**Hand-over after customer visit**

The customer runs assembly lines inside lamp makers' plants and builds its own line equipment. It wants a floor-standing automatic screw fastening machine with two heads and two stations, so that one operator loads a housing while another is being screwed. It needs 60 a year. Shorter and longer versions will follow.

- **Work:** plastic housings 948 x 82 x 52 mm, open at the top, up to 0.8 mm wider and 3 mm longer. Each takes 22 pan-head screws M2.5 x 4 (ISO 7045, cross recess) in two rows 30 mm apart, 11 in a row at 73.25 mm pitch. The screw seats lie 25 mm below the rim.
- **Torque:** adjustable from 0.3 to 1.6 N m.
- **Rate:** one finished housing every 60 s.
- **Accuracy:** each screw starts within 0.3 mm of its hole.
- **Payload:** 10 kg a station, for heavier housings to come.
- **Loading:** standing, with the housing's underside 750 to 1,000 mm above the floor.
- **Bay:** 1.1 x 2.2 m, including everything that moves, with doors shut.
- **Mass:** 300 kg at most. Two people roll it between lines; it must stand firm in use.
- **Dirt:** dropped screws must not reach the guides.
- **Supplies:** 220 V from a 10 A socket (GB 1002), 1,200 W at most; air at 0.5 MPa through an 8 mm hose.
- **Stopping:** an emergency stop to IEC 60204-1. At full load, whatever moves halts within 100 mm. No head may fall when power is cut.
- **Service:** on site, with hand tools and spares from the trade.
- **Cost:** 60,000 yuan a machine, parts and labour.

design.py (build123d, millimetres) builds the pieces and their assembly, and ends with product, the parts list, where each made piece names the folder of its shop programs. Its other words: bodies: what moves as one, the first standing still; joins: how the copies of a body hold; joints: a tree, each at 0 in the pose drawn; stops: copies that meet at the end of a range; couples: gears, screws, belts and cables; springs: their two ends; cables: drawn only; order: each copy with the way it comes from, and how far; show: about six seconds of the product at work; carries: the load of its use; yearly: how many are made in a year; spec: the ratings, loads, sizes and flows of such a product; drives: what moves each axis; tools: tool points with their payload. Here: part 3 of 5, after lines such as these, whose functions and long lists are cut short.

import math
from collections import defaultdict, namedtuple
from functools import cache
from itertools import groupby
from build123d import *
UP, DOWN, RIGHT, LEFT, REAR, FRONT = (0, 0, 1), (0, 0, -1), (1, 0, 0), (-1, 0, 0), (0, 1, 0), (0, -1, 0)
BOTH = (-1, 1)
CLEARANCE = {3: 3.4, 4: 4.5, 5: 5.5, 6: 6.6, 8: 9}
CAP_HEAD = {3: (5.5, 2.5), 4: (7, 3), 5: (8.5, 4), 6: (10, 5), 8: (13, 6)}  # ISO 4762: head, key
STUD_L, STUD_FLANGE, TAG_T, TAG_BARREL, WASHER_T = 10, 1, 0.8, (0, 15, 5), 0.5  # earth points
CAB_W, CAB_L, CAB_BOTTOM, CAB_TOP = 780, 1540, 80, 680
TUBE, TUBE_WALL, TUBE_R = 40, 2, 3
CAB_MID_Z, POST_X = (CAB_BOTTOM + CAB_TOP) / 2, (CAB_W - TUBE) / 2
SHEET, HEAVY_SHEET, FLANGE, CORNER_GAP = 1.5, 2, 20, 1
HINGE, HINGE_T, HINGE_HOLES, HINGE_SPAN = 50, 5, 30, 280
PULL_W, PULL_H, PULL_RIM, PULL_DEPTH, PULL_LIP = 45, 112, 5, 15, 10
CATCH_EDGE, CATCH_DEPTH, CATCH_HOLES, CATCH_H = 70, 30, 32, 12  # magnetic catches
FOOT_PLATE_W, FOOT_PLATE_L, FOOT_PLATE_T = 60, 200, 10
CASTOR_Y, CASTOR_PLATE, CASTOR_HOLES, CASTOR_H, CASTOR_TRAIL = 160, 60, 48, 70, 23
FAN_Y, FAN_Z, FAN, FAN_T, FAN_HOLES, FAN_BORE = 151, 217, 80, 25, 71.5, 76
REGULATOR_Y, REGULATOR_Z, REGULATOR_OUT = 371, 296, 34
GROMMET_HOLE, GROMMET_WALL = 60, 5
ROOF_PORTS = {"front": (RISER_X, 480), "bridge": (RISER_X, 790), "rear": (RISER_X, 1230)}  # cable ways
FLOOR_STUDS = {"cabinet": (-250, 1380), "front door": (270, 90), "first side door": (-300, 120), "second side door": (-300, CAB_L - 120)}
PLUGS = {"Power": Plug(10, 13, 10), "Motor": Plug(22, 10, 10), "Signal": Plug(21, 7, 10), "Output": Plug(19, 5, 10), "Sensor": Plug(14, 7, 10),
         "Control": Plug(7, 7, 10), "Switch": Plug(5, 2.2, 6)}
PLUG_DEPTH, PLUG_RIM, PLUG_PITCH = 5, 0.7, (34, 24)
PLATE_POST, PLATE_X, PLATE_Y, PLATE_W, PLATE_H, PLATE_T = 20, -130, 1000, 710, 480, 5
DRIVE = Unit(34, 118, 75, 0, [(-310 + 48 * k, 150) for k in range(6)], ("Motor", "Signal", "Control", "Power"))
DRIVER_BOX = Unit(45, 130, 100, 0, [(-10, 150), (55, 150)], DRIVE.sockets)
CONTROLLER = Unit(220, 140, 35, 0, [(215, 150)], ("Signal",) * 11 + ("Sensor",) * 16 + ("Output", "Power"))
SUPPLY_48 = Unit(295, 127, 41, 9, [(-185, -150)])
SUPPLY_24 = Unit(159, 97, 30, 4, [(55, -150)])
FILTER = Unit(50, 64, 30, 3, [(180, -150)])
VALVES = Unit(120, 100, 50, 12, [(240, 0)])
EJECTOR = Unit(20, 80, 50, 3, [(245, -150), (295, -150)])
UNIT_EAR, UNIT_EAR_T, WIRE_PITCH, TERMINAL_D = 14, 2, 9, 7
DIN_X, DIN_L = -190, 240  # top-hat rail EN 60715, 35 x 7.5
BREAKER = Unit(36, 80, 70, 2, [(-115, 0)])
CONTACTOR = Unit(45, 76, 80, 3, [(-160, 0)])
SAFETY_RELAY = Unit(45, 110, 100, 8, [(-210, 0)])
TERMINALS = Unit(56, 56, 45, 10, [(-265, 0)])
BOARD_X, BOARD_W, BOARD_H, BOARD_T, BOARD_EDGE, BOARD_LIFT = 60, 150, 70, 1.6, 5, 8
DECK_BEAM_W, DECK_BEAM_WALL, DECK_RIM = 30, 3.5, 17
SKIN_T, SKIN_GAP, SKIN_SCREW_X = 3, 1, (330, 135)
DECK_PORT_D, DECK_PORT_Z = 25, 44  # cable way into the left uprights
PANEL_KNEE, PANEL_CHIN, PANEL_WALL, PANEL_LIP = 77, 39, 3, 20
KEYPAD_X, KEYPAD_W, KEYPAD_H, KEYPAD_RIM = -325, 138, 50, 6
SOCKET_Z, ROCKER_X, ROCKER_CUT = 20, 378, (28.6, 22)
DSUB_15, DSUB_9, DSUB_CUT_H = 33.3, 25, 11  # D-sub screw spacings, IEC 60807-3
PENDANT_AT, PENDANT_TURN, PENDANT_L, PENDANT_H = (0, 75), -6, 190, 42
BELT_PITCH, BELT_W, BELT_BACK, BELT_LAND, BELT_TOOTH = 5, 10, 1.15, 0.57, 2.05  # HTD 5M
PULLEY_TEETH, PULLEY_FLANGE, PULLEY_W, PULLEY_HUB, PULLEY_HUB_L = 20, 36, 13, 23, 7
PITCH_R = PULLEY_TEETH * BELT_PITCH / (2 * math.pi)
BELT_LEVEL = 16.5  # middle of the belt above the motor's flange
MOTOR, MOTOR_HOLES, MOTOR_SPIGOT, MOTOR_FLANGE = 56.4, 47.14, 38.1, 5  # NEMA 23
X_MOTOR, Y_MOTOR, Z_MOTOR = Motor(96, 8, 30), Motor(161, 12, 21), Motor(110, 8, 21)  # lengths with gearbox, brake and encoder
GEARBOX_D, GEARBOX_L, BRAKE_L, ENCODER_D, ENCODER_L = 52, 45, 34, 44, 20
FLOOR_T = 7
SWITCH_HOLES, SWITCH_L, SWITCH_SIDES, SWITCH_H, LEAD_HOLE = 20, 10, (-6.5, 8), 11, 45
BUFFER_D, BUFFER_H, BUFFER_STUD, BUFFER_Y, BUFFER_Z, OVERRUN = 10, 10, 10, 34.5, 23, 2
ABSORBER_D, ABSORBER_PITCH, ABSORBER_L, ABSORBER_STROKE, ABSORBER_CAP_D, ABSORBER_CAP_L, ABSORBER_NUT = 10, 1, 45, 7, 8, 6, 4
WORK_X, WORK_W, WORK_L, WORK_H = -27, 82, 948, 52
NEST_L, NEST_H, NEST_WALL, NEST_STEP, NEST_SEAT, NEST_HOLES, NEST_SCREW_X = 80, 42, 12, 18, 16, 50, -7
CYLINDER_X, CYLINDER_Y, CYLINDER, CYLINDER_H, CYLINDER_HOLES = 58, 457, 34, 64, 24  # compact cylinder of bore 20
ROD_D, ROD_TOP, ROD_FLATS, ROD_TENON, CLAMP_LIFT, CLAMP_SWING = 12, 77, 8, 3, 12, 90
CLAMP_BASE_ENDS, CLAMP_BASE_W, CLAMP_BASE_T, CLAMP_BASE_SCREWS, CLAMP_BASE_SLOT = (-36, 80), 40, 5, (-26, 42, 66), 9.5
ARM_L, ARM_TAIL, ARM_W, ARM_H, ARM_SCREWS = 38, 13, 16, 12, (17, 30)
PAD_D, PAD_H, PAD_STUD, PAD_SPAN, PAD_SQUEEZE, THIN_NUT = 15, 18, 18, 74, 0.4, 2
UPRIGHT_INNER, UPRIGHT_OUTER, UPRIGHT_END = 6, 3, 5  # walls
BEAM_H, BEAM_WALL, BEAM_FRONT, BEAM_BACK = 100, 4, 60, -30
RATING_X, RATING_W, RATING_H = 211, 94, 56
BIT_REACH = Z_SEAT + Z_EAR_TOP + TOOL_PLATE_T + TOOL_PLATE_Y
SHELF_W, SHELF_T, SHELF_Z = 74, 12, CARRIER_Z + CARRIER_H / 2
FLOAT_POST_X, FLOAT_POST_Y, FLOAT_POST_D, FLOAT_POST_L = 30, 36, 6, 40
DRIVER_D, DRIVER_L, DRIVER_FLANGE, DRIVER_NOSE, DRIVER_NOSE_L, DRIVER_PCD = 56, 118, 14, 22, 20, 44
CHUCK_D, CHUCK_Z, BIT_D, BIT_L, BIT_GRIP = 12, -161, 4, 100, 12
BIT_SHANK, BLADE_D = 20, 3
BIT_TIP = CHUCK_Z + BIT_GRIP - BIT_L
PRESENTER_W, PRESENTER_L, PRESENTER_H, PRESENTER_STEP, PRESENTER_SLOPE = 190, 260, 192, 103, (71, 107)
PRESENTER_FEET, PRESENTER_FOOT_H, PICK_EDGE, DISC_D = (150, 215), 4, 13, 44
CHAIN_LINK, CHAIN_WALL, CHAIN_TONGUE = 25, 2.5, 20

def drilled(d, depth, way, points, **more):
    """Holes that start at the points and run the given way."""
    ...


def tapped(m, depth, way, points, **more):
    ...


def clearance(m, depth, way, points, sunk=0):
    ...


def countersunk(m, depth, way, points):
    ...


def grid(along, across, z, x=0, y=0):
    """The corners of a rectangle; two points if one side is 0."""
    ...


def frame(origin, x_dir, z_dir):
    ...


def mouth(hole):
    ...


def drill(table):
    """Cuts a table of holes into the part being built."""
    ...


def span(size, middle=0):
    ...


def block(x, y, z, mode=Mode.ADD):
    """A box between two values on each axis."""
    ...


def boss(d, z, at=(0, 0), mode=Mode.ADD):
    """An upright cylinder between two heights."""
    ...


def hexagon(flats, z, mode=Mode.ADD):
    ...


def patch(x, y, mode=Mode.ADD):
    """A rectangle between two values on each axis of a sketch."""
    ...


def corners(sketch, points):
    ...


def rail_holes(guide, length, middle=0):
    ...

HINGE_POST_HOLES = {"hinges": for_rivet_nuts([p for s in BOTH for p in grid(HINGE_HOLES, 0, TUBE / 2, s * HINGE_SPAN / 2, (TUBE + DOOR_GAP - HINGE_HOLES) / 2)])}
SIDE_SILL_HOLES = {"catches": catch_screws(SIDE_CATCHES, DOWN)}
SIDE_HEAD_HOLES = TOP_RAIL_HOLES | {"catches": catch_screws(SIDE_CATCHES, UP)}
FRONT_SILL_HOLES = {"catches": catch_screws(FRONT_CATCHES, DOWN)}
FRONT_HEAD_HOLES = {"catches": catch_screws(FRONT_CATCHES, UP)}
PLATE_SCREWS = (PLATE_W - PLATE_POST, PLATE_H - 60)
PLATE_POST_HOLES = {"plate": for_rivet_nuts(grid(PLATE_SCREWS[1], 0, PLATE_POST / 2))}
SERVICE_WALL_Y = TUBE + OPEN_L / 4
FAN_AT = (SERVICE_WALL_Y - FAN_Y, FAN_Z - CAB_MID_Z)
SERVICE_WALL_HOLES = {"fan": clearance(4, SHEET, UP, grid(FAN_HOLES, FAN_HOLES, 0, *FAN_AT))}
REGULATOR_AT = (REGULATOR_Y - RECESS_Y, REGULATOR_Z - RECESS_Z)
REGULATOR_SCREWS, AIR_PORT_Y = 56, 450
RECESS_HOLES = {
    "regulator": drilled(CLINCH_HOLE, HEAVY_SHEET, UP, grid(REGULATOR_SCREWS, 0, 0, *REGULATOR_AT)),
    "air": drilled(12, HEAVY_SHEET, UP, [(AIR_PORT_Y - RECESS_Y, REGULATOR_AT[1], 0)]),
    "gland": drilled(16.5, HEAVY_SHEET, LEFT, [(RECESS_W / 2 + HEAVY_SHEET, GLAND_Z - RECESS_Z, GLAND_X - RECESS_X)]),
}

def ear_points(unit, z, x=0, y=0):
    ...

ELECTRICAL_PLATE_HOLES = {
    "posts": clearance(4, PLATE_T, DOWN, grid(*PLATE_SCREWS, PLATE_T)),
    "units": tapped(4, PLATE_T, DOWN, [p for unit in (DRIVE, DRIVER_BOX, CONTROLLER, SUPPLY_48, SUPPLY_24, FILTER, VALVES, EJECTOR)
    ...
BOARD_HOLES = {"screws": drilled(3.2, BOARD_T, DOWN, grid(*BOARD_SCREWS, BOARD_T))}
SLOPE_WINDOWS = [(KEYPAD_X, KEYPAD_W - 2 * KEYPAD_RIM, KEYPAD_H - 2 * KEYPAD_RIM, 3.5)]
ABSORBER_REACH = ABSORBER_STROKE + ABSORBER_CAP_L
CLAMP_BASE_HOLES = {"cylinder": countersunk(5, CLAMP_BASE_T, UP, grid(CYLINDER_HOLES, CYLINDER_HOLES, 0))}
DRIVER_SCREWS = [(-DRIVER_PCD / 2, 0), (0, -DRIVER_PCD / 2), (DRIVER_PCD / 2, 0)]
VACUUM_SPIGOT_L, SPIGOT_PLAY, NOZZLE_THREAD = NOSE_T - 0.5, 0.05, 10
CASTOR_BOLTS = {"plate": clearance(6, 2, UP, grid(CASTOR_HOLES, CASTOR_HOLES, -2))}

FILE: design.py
def hinge_holes(side):
    return {"screws": countersunk(4, HINGE_T, DOWN, grid(0, HINGE_HOLES, HINGE_T, side * HINGE_HOLES / 2))}


def hinge_leaf(side, knuckles):
    block((side * 5, side * HINGE / 2), span(HINGE), (0, HINGE_T))
    for y in knuckles:
        block((0, side * 5), y, (1, HINGE_T))
        with Locations((0, sum(y) / 2, HINGE_T)):
            Cylinder(4.6, y[1] - y[0], rotation=(90, 0, 0))
    drill(hinge_holes(side))


def make_hinge_frame_leaf():
    with BuildPart() as leaf:
        hinge_leaf(1, [span(HINGE / 4, s * 3 * HINGE / 8) for s in BOTH])
        with Locations((0, 0, HINGE_T)):
            Cylinder(2, HINGE + 2, rotation=(90, 0, 0))
    return leaf.part


def make_hinge_door_leaf():
    with BuildPart() as leaf:
        hinge_leaf(-1, [span(HINGE / 2 - 0.2)])
        with Locations((0, 0, HINGE_T)):
            Cylinder(2.05, HINGE, rotation=(90, 0, 0), mode=Mode.SUBTRACT)
    return leaf.part


def barbs(across, length, panel):
    """Two snap barbs that catch behind a panel, on the y sides of a body."""
    with BuildSketch(Plane.YZ) as teeth:
        Polygon((across / 2 - 0.5, -panel), (across / 2 - 0.5, -panel - 5), (across / 2 + 0.6, -panel), align=None)
        mirror(about=Plane.YZ)
    extrude(teeth.sketch, amount=length / 2, both=True)


def pad_of(w, h, r, z, at=(0, 0), mode=Mode.ADD):
    """A rounded rectangle between two heights."""
    with BuildSketch(Plane.XY.offset(z[0])) as outline:
        with Locations(at):
            RectangleRounded(w, h, r)
    extrude(outline.sketch, amount=z[1] - z[0], mode=mode)


def make_door_pull():
    w, h = PULL_W - 2 * PULL_RIM - 0.2, PULL_H - 2 * PULL_RIM - 0.2
    with BuildPart() as pull:
        pad_of(PULL_W, PULL_H, 3, (0, 2))
        pad_of(w, h, 2, (-PULL_DEPTH, 0))
        barbs(h, 12, SHEET)
        pad_of(w - 2.4, h - 2.4, 1.5, (1.2 - PULL_DEPTH, 2), mode=Mode.SUBTRACT)
        block((w / 2 - PULL_LIP, w / 2), span(h), (0.5, 2))  # the fingers hook behind it
    return pull.part


CATCH_SCREWS = {"sill": clearance(4, 4, DOWN, grid(CATCH_HOLES, 0, 4))}


def make_door_catch():
    with BuildPart() as catch:
        block(span(CATCH_HOLES + 12), span(14), (0, 4))
        block(span(20), span(14), (0, CATCH_H))
        block(span(20), (SHEET - CATCH_DEPTH, 0), (CATCH_H / 2, CATCH_H))
        drill(CATCH_SCREWS)
    return catch.part


def make_grommet(hole, membrane=0):
    with BuildPart() as grommet:
        boss(hole + 4, (-2, SHEET + 2))
        boss(hole + 4, (0, SHEET), mode=Mode.SUBTRACT)
        boss(hole, (0, SHEET))
        boss(hole - 2 * GROMMET_WALL, (membrane - 2, SHEET + 2), mode=Mode.SUBTRACT)
    return grommet.part


BUSH_BARB = 1.5
CABLE_BUSHES = {8: FLOOR_T, 12: HEAVY_SHEET, 16: UPRIGHT_INNER, 18: BEAM_WALL, 20: SKIN_T, DECK_PORT_D: DECK_BEAM_WALL}  # hole, wall


def bush_length(d):
    return DECK_BEAM_W if d == DECK_PORT_D else CABLE_BUSHES[d] + BUSH_BARB


def barbed_sleeve(d, wall, length):
    r = d / 2
    with BuildSketch(Plane.XZ) as half:
        patch((r - 0.7, r), (-length, 0))
        patch((r - 0.7, r + 0.9), (0, 1))
        Polygon((r, -wall - BUSH_BARB), (r + 0.4, -wall), (r, -wall), align=None)
    revolve(half.sketch)


def make_cable_bush(d):
    with BuildPart() as bush:
        barbed_sleeve(d, CABLE_BUSHES[d], bush_length(d))
        for slit in ((1.2, 2 * d), (2 * d, 1.2)):
            block(*map(span, slit), (-bush_length(d), 0), Mode.SUBTRACT)
    return bush.part


def make_upright_bush():
    with BuildPart() as sleeve:
        barbed_sleeve(DECK_PORT_D, UPRIGHT_INNER / 2, UPRIGHT_INNER)  # its rib is squeezed in the hole
    return sleeve.part


def make_fan():
    with BuildPart() as fan:
        pad_of(FAN, FAN, 4, (0, FAN_T))
        boss(FAN_BORE, (0, FAN_T), mode=Mode.SUBTRACT)
        boss(32, (2, FAN_T))
        block(span(FAN - 1), span(3), (FAN_T - 2, FAN_T))
        block(span(3), span(FAN - 1), (FAN_T - 2, FAN_T))
        with Locations((0, 0, 12)), PolarLocations(24, 7):
            Box(22, 18, 1.2, rotation=(35, 0, 0))
        drill({"screws": clearance(4, FAN_T, UP, grid(FAN_HOLES, FAN_HOLES, 0))})
    return fan.part


GUARD_T = 1.6


def make_fan_guard():
    with BuildPart() as guard:
        with BuildSketch():
            for r in range(FAN_BORE // 2, 7, -6):
                Circle(r + GUARD_T / 2)
                Circle(r - GUARD_T / 2, mode=Mode.SUBTRACT)
            for angle in (45, -45):
                Rectangle(FAN_HOLES * math.sqrt(2), GUARD_T, rotation=angle)
            with GridLocations(FAN_HOLES, FAN_HOLES, 2, 2):
                Circle(4)
                Circle(CLEARANCE[4] / 2, mode=Mode.SUBTRACT)
        extrude(amount=-GUARD_T)
    return guard.part


REGULATOR_HOLES = {"bracket": clearance(4, 2, DOWN, grid(REGULATOR_SCREWS, 0, 2))}


def make_regulator():
    with BuildPart() as unit:
        block(span(REGULATOR_SCREWS + 12), span(24), (0, 2))
        block(span(30), span(24), (2, REGULATOR_OUT))
        block(span(40), span(36), span(40, REGULATOR_OUT))
        with BuildSketch(Plane.XY.offset(REGULATOR_OUT)):
            Polygon((0, -88), (4, -88), (4, -76), (16, -68), (16, 0), (14, 0), (14, 30), (16, 32), (15, 58), (0, 58), align=None)  # bowl and knob
        revolve(axis=Axis((0, 0, REGULATOR_OUT), REAR))
        for x in BOTH:
            with Locations((x * 20, 0, REGULATOR_OUT)):
                Cylinder(7, 4, rotation=(0, 90, 0))  # push-in ports for 8 mm tube
        drill(REGULATOR_HOLES)
    return unit.part


def make_gauge():
    with BuildPart() as gauge:
        boss(12, (REGULATOR_OUT + 20, REGULATOR_OUT + 24))
        boss(42, (REGULATOR_OUT + 24, REGULATOR_OUT + 40))
        boss(38, (REGULATOR_OUT + 39, REGULATOR_OUT + 40), mode=Mode.SUBTRACT)
    return gauge.part


CORD_D, PLUG_T, PLUG_TAIL = 8, 22, 34


def make_cord_gland():
    with BuildPart() as gland:
        boss(16, (-8, 0))
        hexagon(19, (0, 4))
        boss(20, (4, 22))
        chamfer(gland.edges().group_by(Axis.Z)[-1], 3)
        boss(CORD_D + 0.2, (-8, 22), mode=Mode.SUBTRACT)
    return gland.part


def make_mains_plug():
    with BuildPart() as plug:
        with BuildSketch() as outline:
            Trapezoid(42, 38, 75)
            fillet(outline.vertices(), 7)
        extrude(amount=PLUG_T)
        with Locations((0, PLUG_TAIL - 8, PLUG_T / 2)):
            Cylinder(6, 16, rotation=(90, 0, 0))
        with Locations((0, 0, -9)), PolarLocations(8, 3, 90):
            Box(6.4, 1.5, 18)  # GB 1002 blades
    return plug.part


WORK_SCREWS, WORK_FLOOR, WORK_BOSS = (30, BIT_REACH / 4), 3, 27


def make_workpiece():
    with BuildPart() as trough:
        pad_of(WORK_W, WORK_L, 3, (0, WORK_H))
        pad_of(WORK_W - 8, WORK_L - 8, 2, (WORK_FLOOR, WORK_H), mode=Mode.SUBTRACT)
        with Locations((0, 0, (WORK_FLOOR + WORK_BOSS) / 2)), GridLocations(*WORK_SCREWS, 2, 11):
            Cylinder(4, WORK_BOSS - WORK_FLOOR)
            Cylinder(1, WORK_BOSS - WORK_FLOOR, mode=Mode.SUBTRACT)
    return trough.part


def rail_section(g, play):
    w, n = g.w / 2 + play, g.waist / 2 + play
    with BuildSketch(Plane.YZ) as section:
        Polygon((0, 0), (w, 0), (w, 0.45 * g.h), (n, 0.58 * g.h), (n, 0.68 * g.h), (w, 0.8 * g.h), (w, g.h + play), (0, g.h + play), align=None)
        mirror(about=Plane.YZ)
    return section.sketch


def rail_screws(g, length):
    return drilled(g.screw + 0.5, g.h, DOWN, [(x, 0, g.h) for x in rail_holes(g, length)], head=CAP_HEAD[g.screw][0] + 0.5, sunk=g.sink)


def make_rail(g, length):
    with BuildPart() as rail:
        extrude(rail_section(g, 0), amount=length / 2, both=True)
        drill({"screws": rail_screws(g, length)})
    return rail.part


def block_holes(g):
    return {"load": tapped(g.screw, g.deep, DOWN, grid(g.along, g.across, g.top))}


def make_guide_block(g):
    with BuildPart() as carriage:
        block(span(g.steel_l), span(g.block_w), (g.gap, g.top))
        block(span(g.block_l), span(g.block_w - 1), (g.gap, g.top - 0.6))  # end caps and wipers
        extrude(rail_section(g, 0.05), amount=g.block_l, both=True, mode=Mode.SUBTRACT)
        drill(block_holes(g))
    return carriage.part


def keyed(plug, at=Pos(), mode=Mode.ADD):
    """The shank of a plug, or its socket under a face."""
    with BuildSketch(Plane(at)) as section:
        Rectangle(plug.w, plug.h)
        chamfer(corners(section, [(plug.w / 2, plug.h / 2)]), plug.h / 4)
    extrude(section.sketch, amount=-PLUG_DEPTH, mode=mode)


def cut_sockets(sockets):
    for kind, at in sockets:
        keyed(PLUGS[kind], at, Mode.SUBTRACT)


def make_plug(kind):
    w, h, length = PLUGS[kind]
    with BuildPart() as plug:
        keyed(PLUGS[kind])
        block(span(w + 2 * PLUG_RIM), span(h + 2 * PLUG_RIM), (0, length))
    return plug.part


MOTOR_SCREWS = drilled(5.2, MOTOR_FLANGE, UP, grid(MOTOR_HOLES, MOTOR_HOLES, -MOTOR_FLANGE))
SHAFT_FLAT, FLAT_Z, GLUE_PLAY, ROTOR_D, ROTOR_Z = 0.5, (3, 21), 0.02, 35, (-42, -12)
BRAKE_Z = (ENCODER_L - Z_MOTOR.length, ENCODER_L + BRAKE_L - Z_MOTOR.length)


def motor_sockets(motor):
    """In the Z motor's back; in the side of the others, near their free end."""
    if motor is Z_MOTOR:
        return [(kind, frame((x, 0, -motor.length), REAR, DOWN)) for kind, x in (("Motor", 7), ("Control", -12))]
    return [("Motor", frame((MOTOR / 2, 0, 16 - motor.length), REAR, RIGHT))]


def motor_barrel(z):
    """Its corners are relieved for the flange's screws."""
    with BuildSketch(Plane.XY.offset(z[0])) as square:
        Rectangle(MOTOR, MOTOR)
        chamfer(square.vertices(), 4)
    extrude(square.sketch, amount=z[1] - z[0])
    with BuildSketch(Plane.XY.offset(-MOTOR_FLANGE)) as reliefs:
        with PolarLocations(MOTOR_HOLES / math.sqrt(2) + 5, 4, 45):
            SlotCenterToCenter(10, 9.6)
    extrude(reliefs.sketch, amount=z[0], mode=Mode.SUBTRACT)


def motor_case(back, shaft):
    motor_barrel((back, 0))
    boss(MOTOR_SPIGOT, (0, 1.6))
    boss(shaft + 0.1, (ROTOR_Z[0] - 6.1, 1.6), mode=Mode.SUBTRACT)
    boss(ROTOR_D + 0.4, (ROTOR_Z[0] - 0.1, ROTOR_Z[1] + 0.1), mode=Mode.SUBTRACT)
    drill({"flange": MOTOR_SCREWS})


def make_axis_motor():
    with BuildPart() as motor:
        motor_case(-X_MOTOR.length, X_MOTOR.shaft)
        cut_sockets(motor_sockets(X_MOTOR))
    return motor.part


def make_y_motor():
    with BuildPart() as motor:
        motor_case(-Y_MOTOR.length, Y_MOTOR.shaft)
        with BuildSketch(Plane.XY.offset(-MOTOR_FLANGE)):
            Rectangle(MOTOR, MOTOR)
            Circle(GEARBOX_D / 2, mode=Mode.SUBTRACT)
        extrude(amount=-GEARBOX_L, mode=Mode.SUBTRACT)
        cut_sockets(motor_sockets(Y_MOTOR))
    return motor.part


def make_z_motor():
    with BuildPart() as motor:
        motor_case(BRAKE_Z[1], Z_MOTOR.shaft)
    return motor.part


def make_z_brake():
    with BuildPart() as brake:
        motor_barrel(BRAKE_Z)
    return brake.part


def make_z_encoder():
    with BuildPart() as encoder:
        boss(ENCODER_D, (-Z_MOTOR.length, BRAKE_Z[0]))
        chamfer(encoder.edges().group_by(Axis.Z)[0], 1)
        cut_sockets(motor_sockets(Z_MOTOR))
    return encoder.part


def make_rotor(motor):
    with BuildPart() as rotor:
        boss(motor.shaft, (ROTOR_Z[0] - 6, FLAT_Z[1]))
        if motor is X_MOTOR:
            boss(motor.shaft - GLUE_PLAY, (FLAT_Z[1], motor.shaft_l))  # journal for the support's bearing
        boss(ROTOR_D, ROTOR_Z)
        chamfer(rotor.edges().group_by(Axis.Z)[-1], 0.5)
        block((motor.shaft / 2 - SHAFT_FLAT, motor.shaft), span(motor.shaft), FLAT_Z, Mode.SUBTRACT)
    return rotor.part


HUB_Z = BELT_LEVEL - (PULLEY_W + PULLEY_HUB_L) / 2


def pulley_holes(bore):
    deep = (PULLEY_HUB - bore) / 2 + 1
    return {"flat": tapped(4, deep, LEFT, [(PULLEY_HUB / 2, 0, HUB_Z)]), "side": tapped(4, deep, FRONT, [(0, PULLEY_HUB / 2, HUB_Z)])}


def make_pulley(bore):
    with BuildPart() as pulley:
        with BuildSketch(Plane.XY.offset(BELT_LEVEL)):
            Circle(PITCH_R - BELT_LAND)
            with PolarLocations(PITCH_R - BELT_LAND, PULLEY_TEETH, 180 / PULLEY_TEETH):
                SlotOverall(2 * BELT_TOOTH + 0.5, 3.4, mode=Mode.SUBTRACT)
        extrude(amount=PULLEY_W / 2 - 1, both=True)
        for z in span(PULLEY_W - 1, BELT_LEVEL):
            boss(PULLEY_FLANGE, span(1, z))
        boss(PULLEY_HUB, span(PULLEY_HUB_L, HUB_Z))
        boss(bore, (0, 2 * BELT_LEVEL), mode=Mode.SUBTRACT)
        drill(pulley_holes(bore))
    return pulley.part


def belt_point(centres, s, depth):
    """The point that lies s along the pitch line, and depth inside it."""
    half, r = centres + math.pi * PITCH_R, PITCH_R - depth
    if s >= half:
        x, y = belt_point(centres, s - half, depth)
        return centres - x, -y
    turn = max(s - centres, 0) / PITCH_R
    return min(s, centres) + r * math.sin(turn), r * math.cos(turn)


def make_belt(centres):
    tooth = [(-1.6, BELT_LAND), (-0.75, BELT_LAND + BELT_TOOTH), (0.75, BELT_LAND + BELT_TOOTH), (1.6, BELT_LAND)]
    inside = [belt_point(centres, (k + 0.5) * BELT_PITCH + u, depth) for k in range(2 * centres // BELT_PITCH + PULLEY_TEETH) for u, depth in tooth]
    with BuildSketch() as back:
        with Locations((centres / 2, 0)):
            SlotCenterToCenter(centres, 2 * (PITCH_R + BELT_BACK))
    with BuildPart() as belt:
        extrude(Face(back.wire(), [Wire.make_polygon(inside)]).moved(Pos(Z=-BELT_W / 2)), amount=BELT_W, dir=UP, clean=False)
    return belt.part


def chain_pins(c):
    """The pins between a chain's links, from the fixed end: x, z and the heading there."""
    start, end, low = CHAIN_TONGUE / 2, c.lower - c.upper + CHAIN_TONGUE / 2, c.h / 2
    lower, bend, upper = (round(run / CHAIN_LINK) for run in (c.lower - start, math.pi * c.radius, c.lower - end))
    pins = [(start + (c.lower - start) * k / lower, low, 0) for k in range(lower)]
    pins += [(c.lower + c.radius * math.sin(a), low + c.radius * (1 - math.cos(a)), a) for a in (math.pi * k / bend for k in range(bend))]
    return pins + [(c.lower + (end - c.lower) * k / upper, low + 2 * c.radius - c.sag * min(k / (upper - 1), 1), math.pi) for k in range(upper + 1)]


def chain_screws(c):
    """The X chain hangs under its hood, the Y chain lies on its bracket."""
    top = 2 * c.radius - c.sag + (CHAIN_WALL if c.sag else c.h)
    return {"fixed": clearance(4, CHAIN_WALL, DOWN, grid(0, c.holes, CHAIN_WALL)), "moving": clearance(4, CHAIN_WALL, DOWN, grid(0, c.holes, top, c.lower - c.upper))}


def make_chain(c):
    def edge(pin, across, along=0):
        x, z, a = pin
        return x + along * math.cos(a) - across * math.sin(a), z + along * math.sin(a) + across * math.cos(a)

    def band(pins, inset, short=0, side=None, mode=Mode.ADD):
        half = c.h / 2 - inset
        runs = [[(a, short), (b, -short)] for a, b in zip(pins, pins[1:])] if short else [[(p, 0) for p in pins]]
        outlines = [[edge(p, -half, s) for p, s in run] + [edge(p, half, s) for p, s in run[::-1]] for run in runs]
        width = c.w - 2 * (inset if side is None else side)
        extrude([Plane.XZ.offset(width / 2) * Face(Wire.make_polygon(o)) for o in outlines], amount=width, dir=REAR, mode=mode)

    pins = chain_pins(c)
    with BuildPart() as chain:
        band(pins, 1)
        band(pins, 0, 0.8)  # links
        band(pins, CHAIN_WALL, mode=Mode.SUBTRACT)
        band(pins, -1, 0.36 * CHAIN_LINK, 2 * CHAIN_WALL, Mode.SUBTRACT)  # gaps between the cross bars
        for first, _ in chain_screws(c).values():
            x, _, z = first.at
            block((x - CHAIN_TONGUE / 2, x + CHAIN_TONGUE / 2 + 2), span(c.w), (z - CHAIN_WALL, z))
        drill(chain_screws(c))
    return chain.part


SWITCH_SCREWS = {"floor": clearance(3, 2, DOWN, grid(SWITCH_HOLES, 0, 2))}
SWITCH_SOCKETS = [("Switch", frame((-SWITCH_L / 2, 5.4, SWITCH_H / 2), UP, LEFT))]


def make_home_switch():
    with BuildPart() as switch:
        pad_of(SWITCH_HOLES + 7, 7, 3, (0, 2))
        block(span(SWITCH_L), SWITCH_SIDES, (0, SWITCH_H))
        block(span(SWITCH_L), span(5), (5, SWITCH_H), Mode.SUBTRACT)
        cut_sockets(SWITCH_SOCKETS)
        drill(SWITCH_SCREWS)
    return switch.part


def make_buffer():
    with BuildPart() as buffer:
        boss(BUFFER_D, (0, BUFFER_H))
        boss(4, (-BUFFER_STUD, 0))
    return buffer.part


def make_absorber():
    with BuildPart() as absorber:
        boss(ABSORBER_D, (-ABSORBER_L, 0))
        boss(3, (0, ABSORBER_REACH))
        boss(ABSORBER_CAP_D, (ABSORBER_REACH - ABSORBER_CAP_L, ABSORBER_REACH))
    return absorber.part


def make_glide_pad():
    with BuildPart() as pad:
        pad_of(40, 20, 3, (0, 0.8))
    return pad.part

def make_rating_plate():
    with BuildPart() as plate:
        pad_of(RATING_W, RATING_H, 6, (0, 0.5))
    return plate.part


DRIVER_HOLES = {"flange": tapped(4, 11, UP, [(x, y, 0) for x, y in DRIVER_SCREWS])}
DRIVER_Z, SPINDLE_D = SHELF_Z + SHELF_T, 8


def make_driver_flange():
    with BuildPart() as flange:
        boss(DRIVER_D + 1, (0, DRIVER_FLANGE))
        boss(DRIVER_NOSE - SPIGOT_PLAY, (-DRIVER_NOSE_L, 0))
        chamfer(flange.edges().group_by(Axis.Z)[0], 3)
        boss(SPINDLE_D + 0.1, (-DRIVER_NOSE_L, 10.1), mode=Mode.SUBTRACT)
        drill(DRIVER_HOLES)
    return flange.part


def make_driver_motor():
    with BuildPart() as motor:
        boss(DRIVER_D, (DRIVER_FLANGE, DRIVER_L - 20))
    return motor.part


def make_driver_cap():
    with BuildPart() as cap:
        boss(DRIVER_D, (DRIVER_L - 20, DRIVER_L))
        chamfer(cap.edges().group_by(Axis.Z)[-1], 1.5)
        boss(19, (DRIVER_L, DRIVER_L + 9))  # GX16 socket
    return cap.part


DRIVER_PLUG_TOP = DRIVER_L + 50


def make_driver_plug():
    with BuildPart() as plug:
        boss(21, (DRIVER_L + 9, DRIVER_L + 17))
        with Locations((0, 0, DRIVER_L + 17)):
            Cone(8, 5.5, DRIVER_PLUG_TOP - DRIVER_L - 17, align=(Align.CENTER, Align.CENTER, Align.MIN))
    return plug.part


SPINDLE_HOLES = {"bit": tapped(3, CHUCK_D / 2 - 1, LEFT, [(CHUCK_D / 2, 0, CHUCK_Z + BIT_GRIP / 2)])}
BIT_FLAT = 1.5


def make_spindle():
    with BuildPart() as spindle:
        boss(SPINDLE_D, (CHUCK_Z, DRIVER_Z + 10))
        boss(CHUCK_D, (CHUCK_Z, DRIVER_Z - DRIVER_NOSE_L - 0.3))
        boss(BIT_D + 0.02, (CHUCK_Z, CHUCK_Z + BIT_GRIP), mode=Mode.SUBTRACT)  # 4 mm round bit shank
        drill(SPINDLE_HOLES)
    return spindle.part


def make_bit():
    with BuildPart() as bit:
        boss(BIT_D, (BIT_TIP + BIT_L - BIT_SHANK, BIT_TIP + BIT_L))
        chamfer(bit.edges().group_by(Axis.Z)[0], 0.4)
        boss(BLADE_D, (BIT_TIP, BIT_TIP + BIT_L))
        chamfer(bit.edges().group_by(Axis.Z)[0], 1)
        with Locations((0, 0, BIT_TIP)), GridLocations(2.8, 2.8, 2, 2):
            Box(2, 2, 10, mode=Mode.SUBTRACT)  # cross tip
        block((BIT_FLAT, BIT_D), span(BIT_D), (CHUCK_Z + 3, CHUCK_Z + BIT_GRIP - 3), Mode.SUBTRACT)
    return bit.part


def make_float_post():
    with BuildPart() as post:
        boss(5, (-9.5, 0))
        boss(FLOAT_POST_D, (0, FLOAT_POST_L))
        boss(10, (FLOAT_POST_L, FLOAT_POST_L + 4.5))
        hexagon(3, (FLOAT_POST_L + 2, FLOAT_POST_L + 4.5), Mode.SUBTRACT)
    return post.part


FITTING_L, AIR_TUBE = 16, 4


def make_air_fitting():
    with BuildPart() as fitting:
        boss(5, (-4, 0))
        hexagon(9, (0, 8))
        boss(8.5, (8, FITTING_L))
        boss(2.5, (-4, FITTING_L), mode=Mode.SUBTRACT)
        boss(AIR_TUBE + 0.1, (4, FITTING_L), mode=Mode.SUBTRACT)
    return fitting.part


THROTTLE, THROTTLE_NUT, KNOB_D, KNOB_H = 11, 4, 9, 18
NEEDLE_THREAD, NEEDLE_L = 3, 3
THROTTLE_HOLES = {"needle": tapped(NEEDLE_THREAD, NEEDLE_L + 0.2, LEFT, [(THROTTLE / 2, 0, (THROTTLE_NUT + FITTING_L) / 2)])}


def make_throttle():
    with BuildPart() as body:
        boss(5, (-4, 0))
        hexagon(9, (0, THROTTLE_NUT))
        pad_of(THROTTLE, THROTTLE, 1, (THROTTLE_NUT, FITTING_L))
        boss(2.5, (-4, FITTING_L), mode=Mode.SUBTRACT)
        boss(AIR_TUBE + 0.1, (THROTTLE_NUT, FITTING_L), mode=Mode.SUBTRACT)
        drill(THROTTLE_HOLES)
    return body.part


def make_throttle_knob():
    with BuildPart() as knob:
        boss(NEEDLE_THREAD, (-NEEDLE_L, 0))
        hexagon(7, (0, KNOB_H / 3))
        boss(KNOB_D, (KNOB_H / 3, KNOB_H))
        chamfer(knob.edges().group_by(Axis.Z)[-1], 1)
    return knob.part


SWING_CYLINDER_HOLES = {
    "base": tapped(5, 13, UP, [h.at for h in CLAMP_BASE_HOLES["cylinder"]]),
    "ports": tapped(5, 6, LEFT, [(CYLINDER / 2, 0, z) for z in (18, CYLINDER_H - 14)]),
}


def make_swing_cylinder():
    with BuildPart() as body:
        pad_of(CYLINDER, CYLINDER, 6, (0, CYLINDER_H))
        boss(ROD_D + 0.1, (9, CYLINDER_H), mode=Mode.SUBTRACT)
        drill(SWING_CYLINDER_HOLES)
    return body.part


SWING_ROD_HOLES = {"arm": tapped(5, 11, DOWN, [(0, 0, ROD_TOP)])}


def make_swing_rod():
    with BuildPart() as rod:
        boss(ROD_D, (16, ROD_TOP))
        for s in BOTH:
            block((s * ROD_FLATS / 2, s * ROD_D), span(ROD_D), (ROD_TOP - ROD_TENON, ROD_TOP), Mode.SUBTRACT)
        drill(SWING_ROD_HOLES)
    return rod.part


PAD_REACH = CLAMP_BASE_T + ROD_TOP - ROD_TENON + ARM_H - NEST_SEAT - WORK_H + PAD_SQUEEZE


def make_pad_stud():
    with BuildPart() as stud:
        boss(4, (PAD_H, PAD_H + PAD_STUD))
    return stud.part


def make_clamp_pad():
    with BuildPart() as pad:
        boss(PAD_D, (0, PAD_H))
        chamfer(pad.edges().group_by(Axis.Z)[-1], 2)
    return pad.part


def make_wing_nut():
    with BuildPart() as nut:
        with BuildSketch(Plane.XZ):
            Polygon((2.5, 1), (3.7, 1.9), (7.8, 5), (10, 9.2), (7, 10.4), (2.5, 5), align=None)
            mirror(about=Plane.YZ)
        extrude(amount=0.8, both=True)
        Cone(4, 3.2, 5.2, align=(Align.CENTER, Align.CENTER, Align.MIN))
        boss(4, (0, 5.2), mode=Mode.SUBTRACT)
    return nut.part


PRESENTER_FRONT, PRESENTER_REAR = span(PRESENTER_L)
PRESENTER_HOLES = {"feet": tapped(4, 13, UP, grid(*PRESENTER_FEET, 0))}
PRESENTER_SOCKETS = [("Sensor", frame((0, PRESENTER_REAR, 35), RIGHT, REAR))]
DISC_AT = (0, PRESENTER_FRONT + PICK_EDGE + DISC_D / 2 - 2)
HOPPER, HOPPER_AT = (150, 110), (0, PRESENTER_REAR - 70)


def make_presenter():
    knee, brow = (PRESENTER_FRONT + y for y in PRESENTER_SLOPE)
    with BuildPart() as case:
        with BuildSketch(Plane.YZ) as side:
            Polygon((PRESENTER_FRONT, PRESENTER_FOOT_H), (PRESENTER_REAR, PRESENTER_FOOT_H), (PRESENTER_REAR, PRESENTER_H), (brow, PRESENTER_H),
                    (knee, PRESENTER_STEP), (PRESENTER_FRONT, PRESENTER_STEP), align=None)
            fillet(side.vertices(), 3)
        extrude(amount=PRESENTER_W / 2, both=True)
        for x, y, _ in grid(*PRESENTER_FEET, 0):
            boss(18, (0, PRESENTER_FOOT_H), (x, y))
        pad_of(*HOPPER, 6, (PRESENTER_STEP - 30, PRESENTER_H), HOPPER_AT, Mode.SUBTRACT)  # hopper
        block(span(8), (DISC_AT[1], HOPPER_AT[1]), (PRESENTER_STEP - 4, PRESENTER_STEP + 6), Mode.SUBTRACT)  # way of the feed rail
        block(span(26), (PRESENTER_FRONT, PRESENTER_FRONT + 8), (PRESENTER_STEP - 40, PRESENTER_STEP), Mode.SUBTRACT)
        boss(DISC_D + 1, (PRESENTER_STEP - 4, PRESENTER_STEP), DISC_AT, Mode.SUBTRACT)
        for x in span(156):
            boss(9, (PRESENTER_STEP, PRESENTER_STEP + 2), (x, PRESENTER_FRONT + 35))  # cover screws
        with Locations(*[(0, y, z) for y in (brow + 5, PRESENTER_REAR - 15) for z in (30, 150)]):
            Cylinder(3, PRESENTER_W + 2, rotation=(0, 90, 0))
        cut_sockets(PRESENTER_SOCKETS)
        drill(PRESENTER_HOLES)
    return case.part


def make_presenter_escapement():
    """Feed rail, notched disc and the holding plate with its thumb screws."""
    with BuildPart() as escapement:
        boss(DISC_D, (PRESENTER_STEP - 4, PRESENTER_STEP), DISC_AT)
        block(span(7.8), (DISC_AT[1], HOPPER_AT[1]), (PRESENTER_STEP - 4, PRESENTER_STEP))
        block(span(2.7), (DISC_AT[1] + DISC_D / 2, HOPPER_AT[1]), (PRESENTER_STEP - 3, PRESENTER_STEP), Mode.SUBTRACT)
        with Locations((*DISC_AT, PRESENTER_STEP)), PolarLocations(DISC_D / 2 - 1, 3, 180, 270):
            Box(5, 2.7, 10, mode=Mode.SUBTRACT)
        gate = PRESENTER_FRONT + PRESENTER_SLOPE[0] - 6
        block(span(36), span(4, gate), (PRESENTER_STEP, PRESENTER_STEP + 22))  # holding plate with its thumb screws
        with Locations(*grid(20, 0, PRESENTER_STEP + 16, y=gate - 4)):
            Cylinder(5, 6, rotation=(90, 0, 0))
    return escapement.part


def make_presenter_sensor():
    with BuildPart() as sensor:
        block(span(26), (PRESENTER_FRONT + 1, PRESENTER_FRONT + 8), (PRESENTER_STEP - 40, PRESENTER_STEP - 1))
    return sensor.part


def make_presenter_lid():
    with BuildPart() as lid:
        pad_of(HOPPER[0] + 16, HOPPER[1] + 16, 6, (PRESENTER_H, PRESENTER_H + 3), HOPPER_AT)
        pad_of(HOPPER[0] - 1, HOPPER[1] - 1, 6, (PRESENTER_H - 2, PRESENTER_H), HOPPER_AT)
    return lid.part


def make_display(w, h):
    with BuildPart() as glass:
        pad_of(w, h, 1, (0, 0.8))
    return glass.part


def keys(size, pitch, count, at):
    with Locations(at), GridLocations(*pitch, *count):
        Box(*size, 1.2)


def make_presenter_keys():
    with BuildPart() as foil:
        pad_of(45, 42, 3, (0, 0.5))
        keys((7, 6), (10, 0), (4, 1), (0, -12, 0.6))
    return foil.part


def make_pendant():
    with BuildPart() as case:
        with BuildSketch() as outline:
            Polygon((-46, -66), (46, -66), (46, 70), (62, 95), (62, PENDANT_L), (-62, PENDANT_L), (-62, 95), (-46, 70), align=None)
            fillet(outline.vertices(), 10)
        extrude(amount=PENDANT_H)
        ends = case.edges().group_by(Axis.Z)
        fillet(ends[0] + ends[-1], 4)
    return case.part


def make_pendant_keys():
    with BuildPart() as foil:
        pad_of(82, 122, 5, (0, 0.5))
        keys((12, 12), (15, 16), (5, 7), (0, 0, 0.6))
    return foil.part


KEYPAD_T, KEYPAD_DEPTH = 3, 14


def make_keypad():
    _, w, h, r = SLOPE_WINDOWS[0]
    with BuildPart() as case:
        pad_of(KEYPAD_W, KEYPAD_H, 3, (0, KEYPAD_T))
        pad_of(w - 0.2, h - 0.2, r, (-KEYPAD_DEPTH, 0))
        barbs(h - 0.2, 20, PANEL_WALL)
        pad_of(KEYPAD_W - 21.8, KEYPAD_H - 7.8, 2, (KEYPAD_T - 0.5, KEYPAD_T), mode=Mode.SUBTRACT)
    return case.part


def make_keypad_keys():
    with BuildPart() as foil:
        pad_of(KEYPAD_W - 22, KEYPAD_H - 8, 2, (0, 0.5))
        keys((13, 9), (18, 12), (3, 3), (26, 0, 0.6))
        keys((13, 9), (18, 12), (2, 1), (-32, -12, 0.6))
    return foil.part


PUSH_BARREL = 16  # barrel thread, major diameter
PUSH_HEAD = 18  # head diameter
PUSH_HEAD_H = 2  # head height
PUSH_BUTTON = 12  # button diameter
PUSH_RAISE = 3  # how far the button stands above the head
PUSH_TRAVEL = 2.5  # button travel
PUSH_THREAD_L = 15  # threaded length behind the panel's front
PUSH_DEPTH = 26  # depth behind the panel's front, without the tabs
PUSH_TABS = [[-4.0, 0], [0, 0], [4.0, 0]]  # tabs' places, x and y
PUSH_TAB_L = 7  # tab length
PUSH_NUT = 18  # nut across flats
PUSH_PANEL = 2  # panel thickness for which the nut is drawn
PUSH_RING = []  # diameter of the light ring, on lit sizes


def make_push_body():
    with BuildPart() as body:
        with Locations((0, 0, PUSH_HEAD_H / 2)):
            Cylinder(PUSH_HEAD / 2, PUSH_HEAD_H)
        chamfer(body.edges().sort_by(Axis.Z)[-1], 0.8)
        with Locations((0, 0, -PUSH_THREAD_L / 2)):
            Cylinder(PUSH_BARREL / 2, PUSH_THREAD_L)
        with Locations((0, 0, -PUSH_DEPTH / 2)):
            Cylinder(PUSH_BARREL / 2 - 1, PUSH_DEPTH)  # plastic switch block
        with Locations(*[(x, y, -PUSH_DEPTH - PUSH_TAB_L / 2) for x, y in PUSH_TABS]):
            Box(0.5, 2.2 if PUSH_BARREL < 14 else 2.8, PUSH_TAB_L)
        with Locations(*[Location((x, y, -PUSH_DEPTH - PUSH_TAB_L + 2), (0, 90, 0)) for x, y in PUSH_TABS]):
            Cylinder(0.6, 1, mode=Mode.SUBTRACT)
        for ring in PUSH_RING:  # light ring round the button
            with Locations((0, 0, PUSH_HEAD_H)):
                Cylinder(ring / 2, 0.5, mode=Mode.SUBTRACT)
        with Locations((0, 0, PUSH_HEAD_H - 2.6 - PUSH_TRAVEL)):
            Cylinder(PUSH_BUTTON / 2 + 0.1, 9, align=(Align.CENTER, Align.CENTER, Align.MIN), mode=Mode.SUBTRACT)
    return body.part


def make_push_button():
    with BuildPart() as button:
        with Locations((0, 0, PUSH_HEAD_H - 2.5)):
            Cylinder(PUSH_BUTTON / 2, 2.5 + PUSH_RAISE, align=(Align.CENTER, Align.CENTER, Align.MIN))
        fillet(button.edges().sort_by(Axis.Z)[-1], 0.25)
    return button.part


def make_push_nut():
    with BuildPart() as nut:
        with BuildSketch(Plane.XY.offset(-PUSH_PANEL)):
            RegularPolygon(PUSH_NUT / 2, 6, major_radius=False)
            Circle(PUSH_BARREL / 2 + 0.04, mode=Mode.SUBTRACT)
        extrude(amount=-3)
    return nut.part


BUTTON_DEPTH, STOP_TABS = PUSH_DEPTH + PUSH_TAB_L, grid(3, 4, 0)


def make_stop_base():
    with BuildPart() as base:
        boss(42, (0, 1))
        boss(20, (1, 13))
        boss(PUSH_BARREL, (-PUSH_THREAD_L, 0))
        boss(13, (-PUSH_DEPTH, -PUSH_THREAD_L))
        for x, y, _ in STOP_TABS:
            block(span(0.5, x), span(2.8, y), (-BUTTON_DEPTH, -PUSH_DEPTH))
    return base.part


def make_stop_head():
    with BuildPart() as head:
        boss(30, (13, 27))
        fillet(head.edges().group_by(Axis.Z)[-1], 4)
    return head.part


ROCKER_DEPTH, SOCKET_DEPTH = 17, 9


def make_rocker_housing():
    with BuildPart() as housing:
        pad_of(31, 25, 1, (0, 2.2))
        pad_of(ROCKER_CUT[0] - 0.2, ROCKER_CUT[1] - 0.2, 1.6, (-ROCKER_DEPTH, 0))
        barbs(ROCKER_CUT[1] - 0.2, 10, PANEL_WALL)
    return housing.part


def make_rocker():
    with BuildPart() as rocker:
        with BuildSketch(Plane.XZ):
            Polygon((-11, 2.2), (11, 2.2), (11, 7), (0, 4), (-11, 3.5), align=None)
        extrude(amount=9, both=True)
    return rocker.part


def socket_holes(screws):
    return {"panel": drilled(3.2, 1, DOWN, grid(screws, 0, 1))}


def make_socket(screws):
    with BuildPart() as socket:
        pad_of(screws + 6, 12.5, 1, (0, 1))
        pad_of(screws - 8.7, 7.9, 2.4, (1, 7))
        pad_of(screws - 6.4, DSUB_CUT_H - 0.4, 2, (-SOCKET_DEPTH, 0))
        drill(socket_holes(screws))
    return socket.part


PENDANT_PLUG_L = 50


def make_pendant_plug():
    with BuildPart() as plug:
        with BuildSketch(Plane.XZ):
            Polygon((-20, 3), (20, 3), (20, 22), (7, 38), (6, PENDANT_PLUG_L), (-6, PENDANT_PLUG_L), (-7, 38), (-20, 22), align=None)
        extrude(amount=7.5, both=True)
        pad_of(DSUB_15 - 8.7, 7.9, 2.4, (3, 7), mode=Mode.SUBTRACT)
    return plug.part


def unit_holes(unit):
    return {"ears": clearance(4, UNIT_EAR_T, DOWN, ear_points(unit, UNIT_EAR_T))}


def terminal_points(unit):
    across = int(unit.w - 14) // WIRE_PITCH + 1
    return [((column - (across - 1) / 2) * WIRE_PITCH, (-1) ** row * (unit.h / 2 - 13 - row // 2 * WIRE_PITCH)) for row, column in (divmod(k, across) for k in range(unit.terminals))]


def unit_sockets(unit):
    """In rows, with room for fingers between their plugs."""
    across = max(1, int(unit.w - 10) // PLUG_PITCH[0])
    rows = math.ceil(len(unit.sockets) / across)
    return [(kind, Pos((k % across - (across - 1) / 2) * PLUG_PITCH[0], ((rows - 1) / 2 - k // across) * PLUG_PITCH[1], unit.depth)) for k, kind in enumerate(unit.sockets)]


def cut_terminals(unit):
    """Keyed sockets, and the mouths of screw terminals and push-in ports."""
    cut_sockets(unit_sockets(unit))
    drill({"terminals": drilled(TERMINAL_D, PLUG_DEPTH, DOWN, [(u, v, unit.depth) for u, v in terminal_points(unit)])})


def make_panel_unit(unit, ribs=0):
    """A cased unit with two mounting ears, its terminals on top, and fins, vents or valve stations."""
    with BuildPart() as case:
        block(span(unit.w), span(unit.h), (0, unit.depth - 8))
        block(span(unit.w - 6), span(unit.h - 16), (0, unit.depth))
        pad_of(16, unit.h + 2 * UNIT_EAR, 3, (0, UNIT_EAR_T))
        if ribs:
            with Locations((0, 0, unit.depth)), GridLocations(unit.w / ribs, unit.h, ribs - 1, 2):
                Box(2, 14, unit.depth, mode=Mode.SUBTRACT)
        cut_terminals(unit)
        drill(unit_holes(unit))
    return case.part


DIN_W, DIN_H = 35, 7.5
DIN_HOLES = {"plate": clearance(4, 1, DOWN, grid(DIN_L - 20, 0, 1))}


def make_din_rail():
    with BuildPart() as rail:
        block(span(DIN_L), span(27), (0, DIN_H))
        block(span(DIN_L), span(DIN_W), (DIN_H - 1, DIN_H))
        block(span(DIN_L), span(25), (1, DIN_H), Mode.SUBTRACT)
        drill(DIN_HOLES)
    return rail.part


def make_din_unit(unit):
    with BuildPart() as case:
        block(span(unit.w), span(unit.h), (DIN_H - 3, unit.depth))
        block(span(unit.w - 4), span(unit.h / 5), (unit.depth, unit.depth + 6))
        block(span(unit.w), span(DIN_W + 0.1), (DIN_H - 1, DIN_H), Mode.SUBTRACT)
        block(span(unit.w), span(DIN_W - 1), (0, DIN_H), Mode.SUBTRACT)
        cut_terminals(unit)
    return case.part


# ---------------------------------------------------------------- where each copy goes, in the order of assembly

HERE = Location()
PLACES, BODIES = defaultdict(list), {"frame": []}
JOINS, JOINTS, STOPS, COUPLES, DRIVES, SPRINGS, TOOLS = [], [], [], [], [], [], []
FRAMES = {}  # frames in which cables end


class Bench:
    """A frame in which pieces are placed, the body that they belong to, and the steps that put them there."""

    def __init__(self, at, body, steps):
        self.at, self.body, self.steps = at, body, steps

    def within(self, at=HERE, body=None):
        return Bench(self.at * at, body or self.body, self.steps)

    def aside(self, at=HERE, body=None):
        """A group that is built on its own first."""
        return Bench(self.at * at, body or self.body, [])

    def point(self, x=0, y=0, z=0):
        return [round(v, 3) for v in (self.at * Pos(x, y, z)).position]

    def way(self, way):
        return [round(v, 6) for v in (self.at * Pos(*way)).position - self.at.position]

    def also(self, piece, *places, body=None):
        """Further copies in the same step; gives the last one's name."""
        for place in places or [HERE]:
            PLACES[piece].append(self.at * place)
            name = f"{piece}-{len(PLACES[piece])}"
            BODIES.setdefault(body or self.body, []).append(name)
            self.steps[-1]["put"].append(name)
        return name

    def step(self, way, travel, **words):
        self.steps.append({"put": []} | (words or ({"from": self.way(way), "travel": travel} if self.steps else {})))

    def put(self, piece, *places, way=UP, travel=150, **words):
        self.step(way, travel, **words)
        return self.also(piece, *places)

    def screw(self, piece, holes, at=HERE, rise=0):
        """Screws whose heads bear in these holes, or rise above their mouths."""
        part = self.within(at)
        return part.put(piece, *[mouth(h) * Pos(Z=rise - h.sunk) for h in holes], way=-Vector(holes[0].way), travel=int(piece.split("x")[-1]) + holes[0].sunk + 2)

    def line(self, wall, holes):
        """Bushes in the holes that cables pass."""
        for h in holes:
            join("snap", self.put(f"Cable bush {h.d}", mouth(h), way=-Vector(h.way), travel=bush_length(h.d) + 2), wall)

    def captive(self, nut, how, wall, holes):
        """Nuts that are set in a wall too thin for a thread."""
        self.step(-Vector(holes[0].way), 15)
        for h in holes:
            join(how, self.also(nut, mouth(h)), wall)

    def plug(self, owner, sockets, **words):
        """Gives the frames of the plugs' backs, where their leads end."""
        self.step(Plane(sockets[0][1]).z_dir, 2 * PLUG_DEPTH, **words)
        join("press", owner, *[self.also(f"{kind} plug", at) for kind, at in sockets])
        return [self.at * at * Pos(Z=PLUGS[kind].length) for kind, at in sockets]

    def earth(self, name, at, fastener):
        """A ring terminal on a toothed washer, which bites into the metal under it."""
        point = self.within(at)
        for piece, z in (("Toothed washer", 0), ("Earth tag", WASHER_T), (fastener, TAG_T + WASHER_T)):
            point.put(piece, Pos(Z=z), travel=STUD_L + 2)
        FRAMES[f"{name} earth"] = point.at * Pos(Z=WASHER_T)

    def mount(self, group, name, way=UP, travel=200, **words):
        self.steps.append({"group": name, "steps": group.steps})
        self.steps.append({"put": ["@" + name]} | (words or {"from": self.way(way), "travel": travel}))

    def joint(self, name, kind, moves, axis, at=(0, 0, 0), **more):
        JOINTS.append({"name": name, "type": kind, "on": self.body, "moves": moves, "at": self.point(*at), "axis": self.way(axis), **more})
        return JOINTS[-1]


def join(how, piece, *others):
    JOINS.extend([piece, other, how] for other in others)


def weld_cabinet(m):
    low, high, front, rear, middle = CAB_BOTTOM + TUBE / 2, CAB_TOP - TUBE / 2, TUBE / 2, CAB_L - TUBE / 2, CAB_L / 2
    front_left = m.put("Hinge post", frame((-POST_X, front, CAB_MID_Z), UP, LEFT))
    front_sill = m.put("Front sill", Pos(0, front, low), way=RIGHT)
    front_right = m.put("Hinge post", frame((POST_X, front, CAB_MID_Z), UP, FRONT), way=RIGHT)
    side_sill = m.put("Side sill", frame((-POST_X, middle, low), FRONT, UP), way=REAR)
    bottom_rail = m.put("Bottom rail", frame((POST_X, middle, low), REAR, DOWN), way=REAR)
    rear_left = m.put("Hinge post", frame((-POST_X, rear, CAB_MID_Z), DOWN, LEFT), way=REAR)
    rear_right = m.put("Corner post", frame((POST_X, rear, CAB_MID_Z), UP, LEFT), way=REAR)
    rear_sill = m.put("Cross rail", frame((0, rear, low), RIGHT, DOWN), way=REAR)
    front_head, rear_head = m.put("Front head rail", Pos(0, front, high)), m.put("Cross rail", Pos(0, rear, high))
    left_head, right_head = (m.put(piece, frame((s * POST_X, middle, high), (0, s, 0), UP)) for piece, s in zip(("Side head rail", "Top rail"), BOTH))
    # MIG fillets on the tubes, stitches on the sheets; the studs are shot on, and masked in coating
    for rails, posts in (((front_sill, front_head), (front_left, front_right)), ((rear_sill, rear_head), (rear_left, rear_right)),
                         ((side_sill, left_head), (front_left, rear_left)), ((bottom_rail, right_head), (front_right, rear_right))):
        for rail in rails:
            join("weld", rail, *posts)
    for post, side, end in ((front_left, -1, 1), (front_right, 1, 1), (rear_left, -1, -1), (rear_right, 1, -1)):
        up = side * end
        at = frame((side * (CAB_W - FOOT_PLATE_W) / 2, middle - end * middle, CAB_BOTTOM - FOOT_PLATE_T * (up > 0)), (side, 0, 0), (0, 0, up))
        join("weld", m.put("Foot plate", at, way=DOWN), post, side_sill if side < 0 else bottom_rail)
    floor = m.put("Cabinet floor", frame((0, middle, CAB_BOTTOM + TUBE), LEFT, DOWN), travel=700)
    join("weld", floor, front_sill, rear_sill, side_sill, bottom_rail)
    for y in span(PLATE_SCREWS[0], PLATE_Y):
        post = m.put("Plate post", frame((PLATE_X + PLATE_T + PLATE_POST / 2, y, CAB_MID_Z), UP, LEFT), travel=600)
        join("weld", post, floor)
        join("weld", m.put("Post tie", Pos(0, y, CAB_TOP - TUBE + PLATE_POST / 2)), post, left_head, right_head)
    for at in FLOOR_STUDS.values():
        join("weld", m.put("Weld stud", Pos(*at, CAB_BOTTOM + TUBE)), floor)
    join("weld", m.put("Side wall", frame((CAB_W / 2, CAB_L - SERVICE_WALL_Y, CAB_MID_Z), FRONT, LEFT), way=RIGHT), bottom_rail, right_head, rear_right)
    wall = m.aside()
    recess = wall.within(FRAMES["recess"])
    box = recess.put("Recess box")
    recess.captive("Clinch nut", "press", box, RECESS_HOLES["regulator"])
    service = wall.put("Service wall", FRAMES["wall"], way=RIGHT)
    join("weld", box, service)
    m.mount(wall, "service wall", RIGHT)
    join("weld", service, bottom_rail, right_head, front_right)
    join("weld", m.put("Rear wall", frame((0, CAB_L, CAB_MID_Z), RIGHT, FRONT), way=REAR), rear_sill, rear_head, rear_left, rear_right)
    join("weld", m.put("Cabinet roof", frame((0, middle, CAB_TOP), LEFT, DOWN)), front_head, rear_head, left_head, right_head)


def fit_cabinet(m):
    under = CAB_BOTTOM - FOOT_PLATE_T
    catches = (("Front sill", FRONT_SILL_HOLES), ("Front head rail", FRONT_HEAD_HOLES), ("Side sill", SIDE_SILL_HOLES), ("Side head rail", SIDE_HEAD_HOLES))
    for tube, holes in (("Hinge post", HINGE_POST_HOLES["hinges"]), ("Plate post", PLATE_POST_HOLES["plate"]), *[(tube, table["catches"]) for tube, table in catches]):
        for k, at in enumerate(PLACES[tube], 1):
            m.within(at).captive("Rivet nut", "stake", f"{tube}-{k}", holes)
    for name, at in FLOOR_STUDS.items():
        m.earth(f"{name} floor", Pos(*at, CAB_BOTTOM + TUBE + STUD_FLANGE), "Nut M4")
    for k, (x, y, _) in enumerate(grid(2 * POST_X, CAB_L - TUBE, 0, y=CAB_L / 2), 1):
        foot = m.aside(Pos(x, y))
        foot.put("Foot stud")
        foot.also("Foot pad")
        foot.put("Foot nut", Pos(Z=under - 6))
        m.mount(foot, f"foot {k}", DOWN)
    for x, y, z in grid(CAB_W - FOOT_PLATE_W, CAB_L - 2 * CASTOR_Y, under, y=CAB_L / 2):
        castor = m.within(frame((x, y, z), FRONT, UP))
        castor.put("Castor fork", way=DOWN)
        castor.also("Castor wheel")
        castor.screw("Cap screw M6x10", CASTOR_BOLTS["plate"])
    for x, y in ROOF_PORTS.values():
        join("snap", m.put("Grommet", Pos(x, y, CAB_TOP - SHEET)), "Cabinet roof-1")
    wall, fan_holes = m.within(FRAMES["wall"]), SERVICE_WALL_HOLES["fan"]
    wall.put("Fan guard", Pos(*FAN_AT), way=DOWN)
    wall.screw("Button screw M4x35", fan_holes, rise=GUARD_T)
    wall.put("Fan", Pos(*FAN_AT, SHEET), travel=CAB_W)
    wall.put("Lock nut M4", *[Pos(h.at) * Pos(Z=SHEET + FAN_T) for h in fan_holes])
    recess = m.within(FRAMES["recess"])
    recess.line("Recess box-1", RECESS_HOLES["air"])
    regulator = recess.within(Pos(*REGULATOR_AT, HEAVY_SHEET))
    regulator.put("Regulator")
    regulator.also("Gauge")
    regulator.screw("Button screw M4x8", REGULATOR_HOLES["bracket"])
    gland = recess.within(mouth(RECESS_HOLES["gland"][0]))
    gland.put("Cord gland", frame((0, 0, -HEAVY_SHEET), RIGHT, DOWN), way=DOWN, travel=30)
    gland.put("Gland nut", travel=30)


def fit_electrics(m):
    plate = m.aside(FRAMES["plate"])
    plate.put("Electrical plate", Pos(Z=-PLATE_T))
    for piece, unit in (("Stepper drive", DRIVE), ("Driver controller", DRIVER_BOX), ("Motion controller", CONTROLLER), ("Motor supply", SUPPLY_48),
                        ("Logic supply", SUPPLY_24), ("Mains filter", FILTER), ("Valve bank", VALVES), ("Ejector", EJECTOR)):
        for x, y in unit.places:
            case = plate.put(piece, Pos(x, y))
            if unit.sockets:
                plate.within(Pos(x, y)).plug(case, unit_sockets(unit))
    holes = plate.within(Pos(Z=-PLATE_T))
    holes.screw("Button screw M4x6", ELECTRICAL_PLATE_HOLES["units"], rise=UNIT_EAR_T)
    rail = plate.put("DIN rail", Pos(DIN_X, 0))
    holes.screw("Button screw M4x6", ELECTRICAL_PLATE_HOLES["rail"], rise=1)
    for piece, unit in (("Breaker", BREAKER), ("Contactor", CONTACTOR), ("Safety relay", SAFETY_RELAY), ("Terminal row", TERMINALS)):
        join("snap", plate.put(piece, Pos(*unit.places[0])), rail)
    holes.earth("plate", Pos(ELECTRICAL_PLATE_HOLES["earth"][0].at), "Button screw M4x6")
    holes.put("Standoff", *[Pos(h.at) for h in ELECTRICAL_PLATE_HOLES["board"]])
    board = plate.within(Pos(BOARD_X, 0, BOARD_LIFT))
    board.put("Output board")
    board.screw("Button screw M3x6", BOARD_HOLES["screws"])
    m.mount(plate, "electrical plate", LEFT, CAB_W)
    m.screw("Button screw M4x16", ELECTRICAL_PLATE_HOLES["posts"], holes.at)
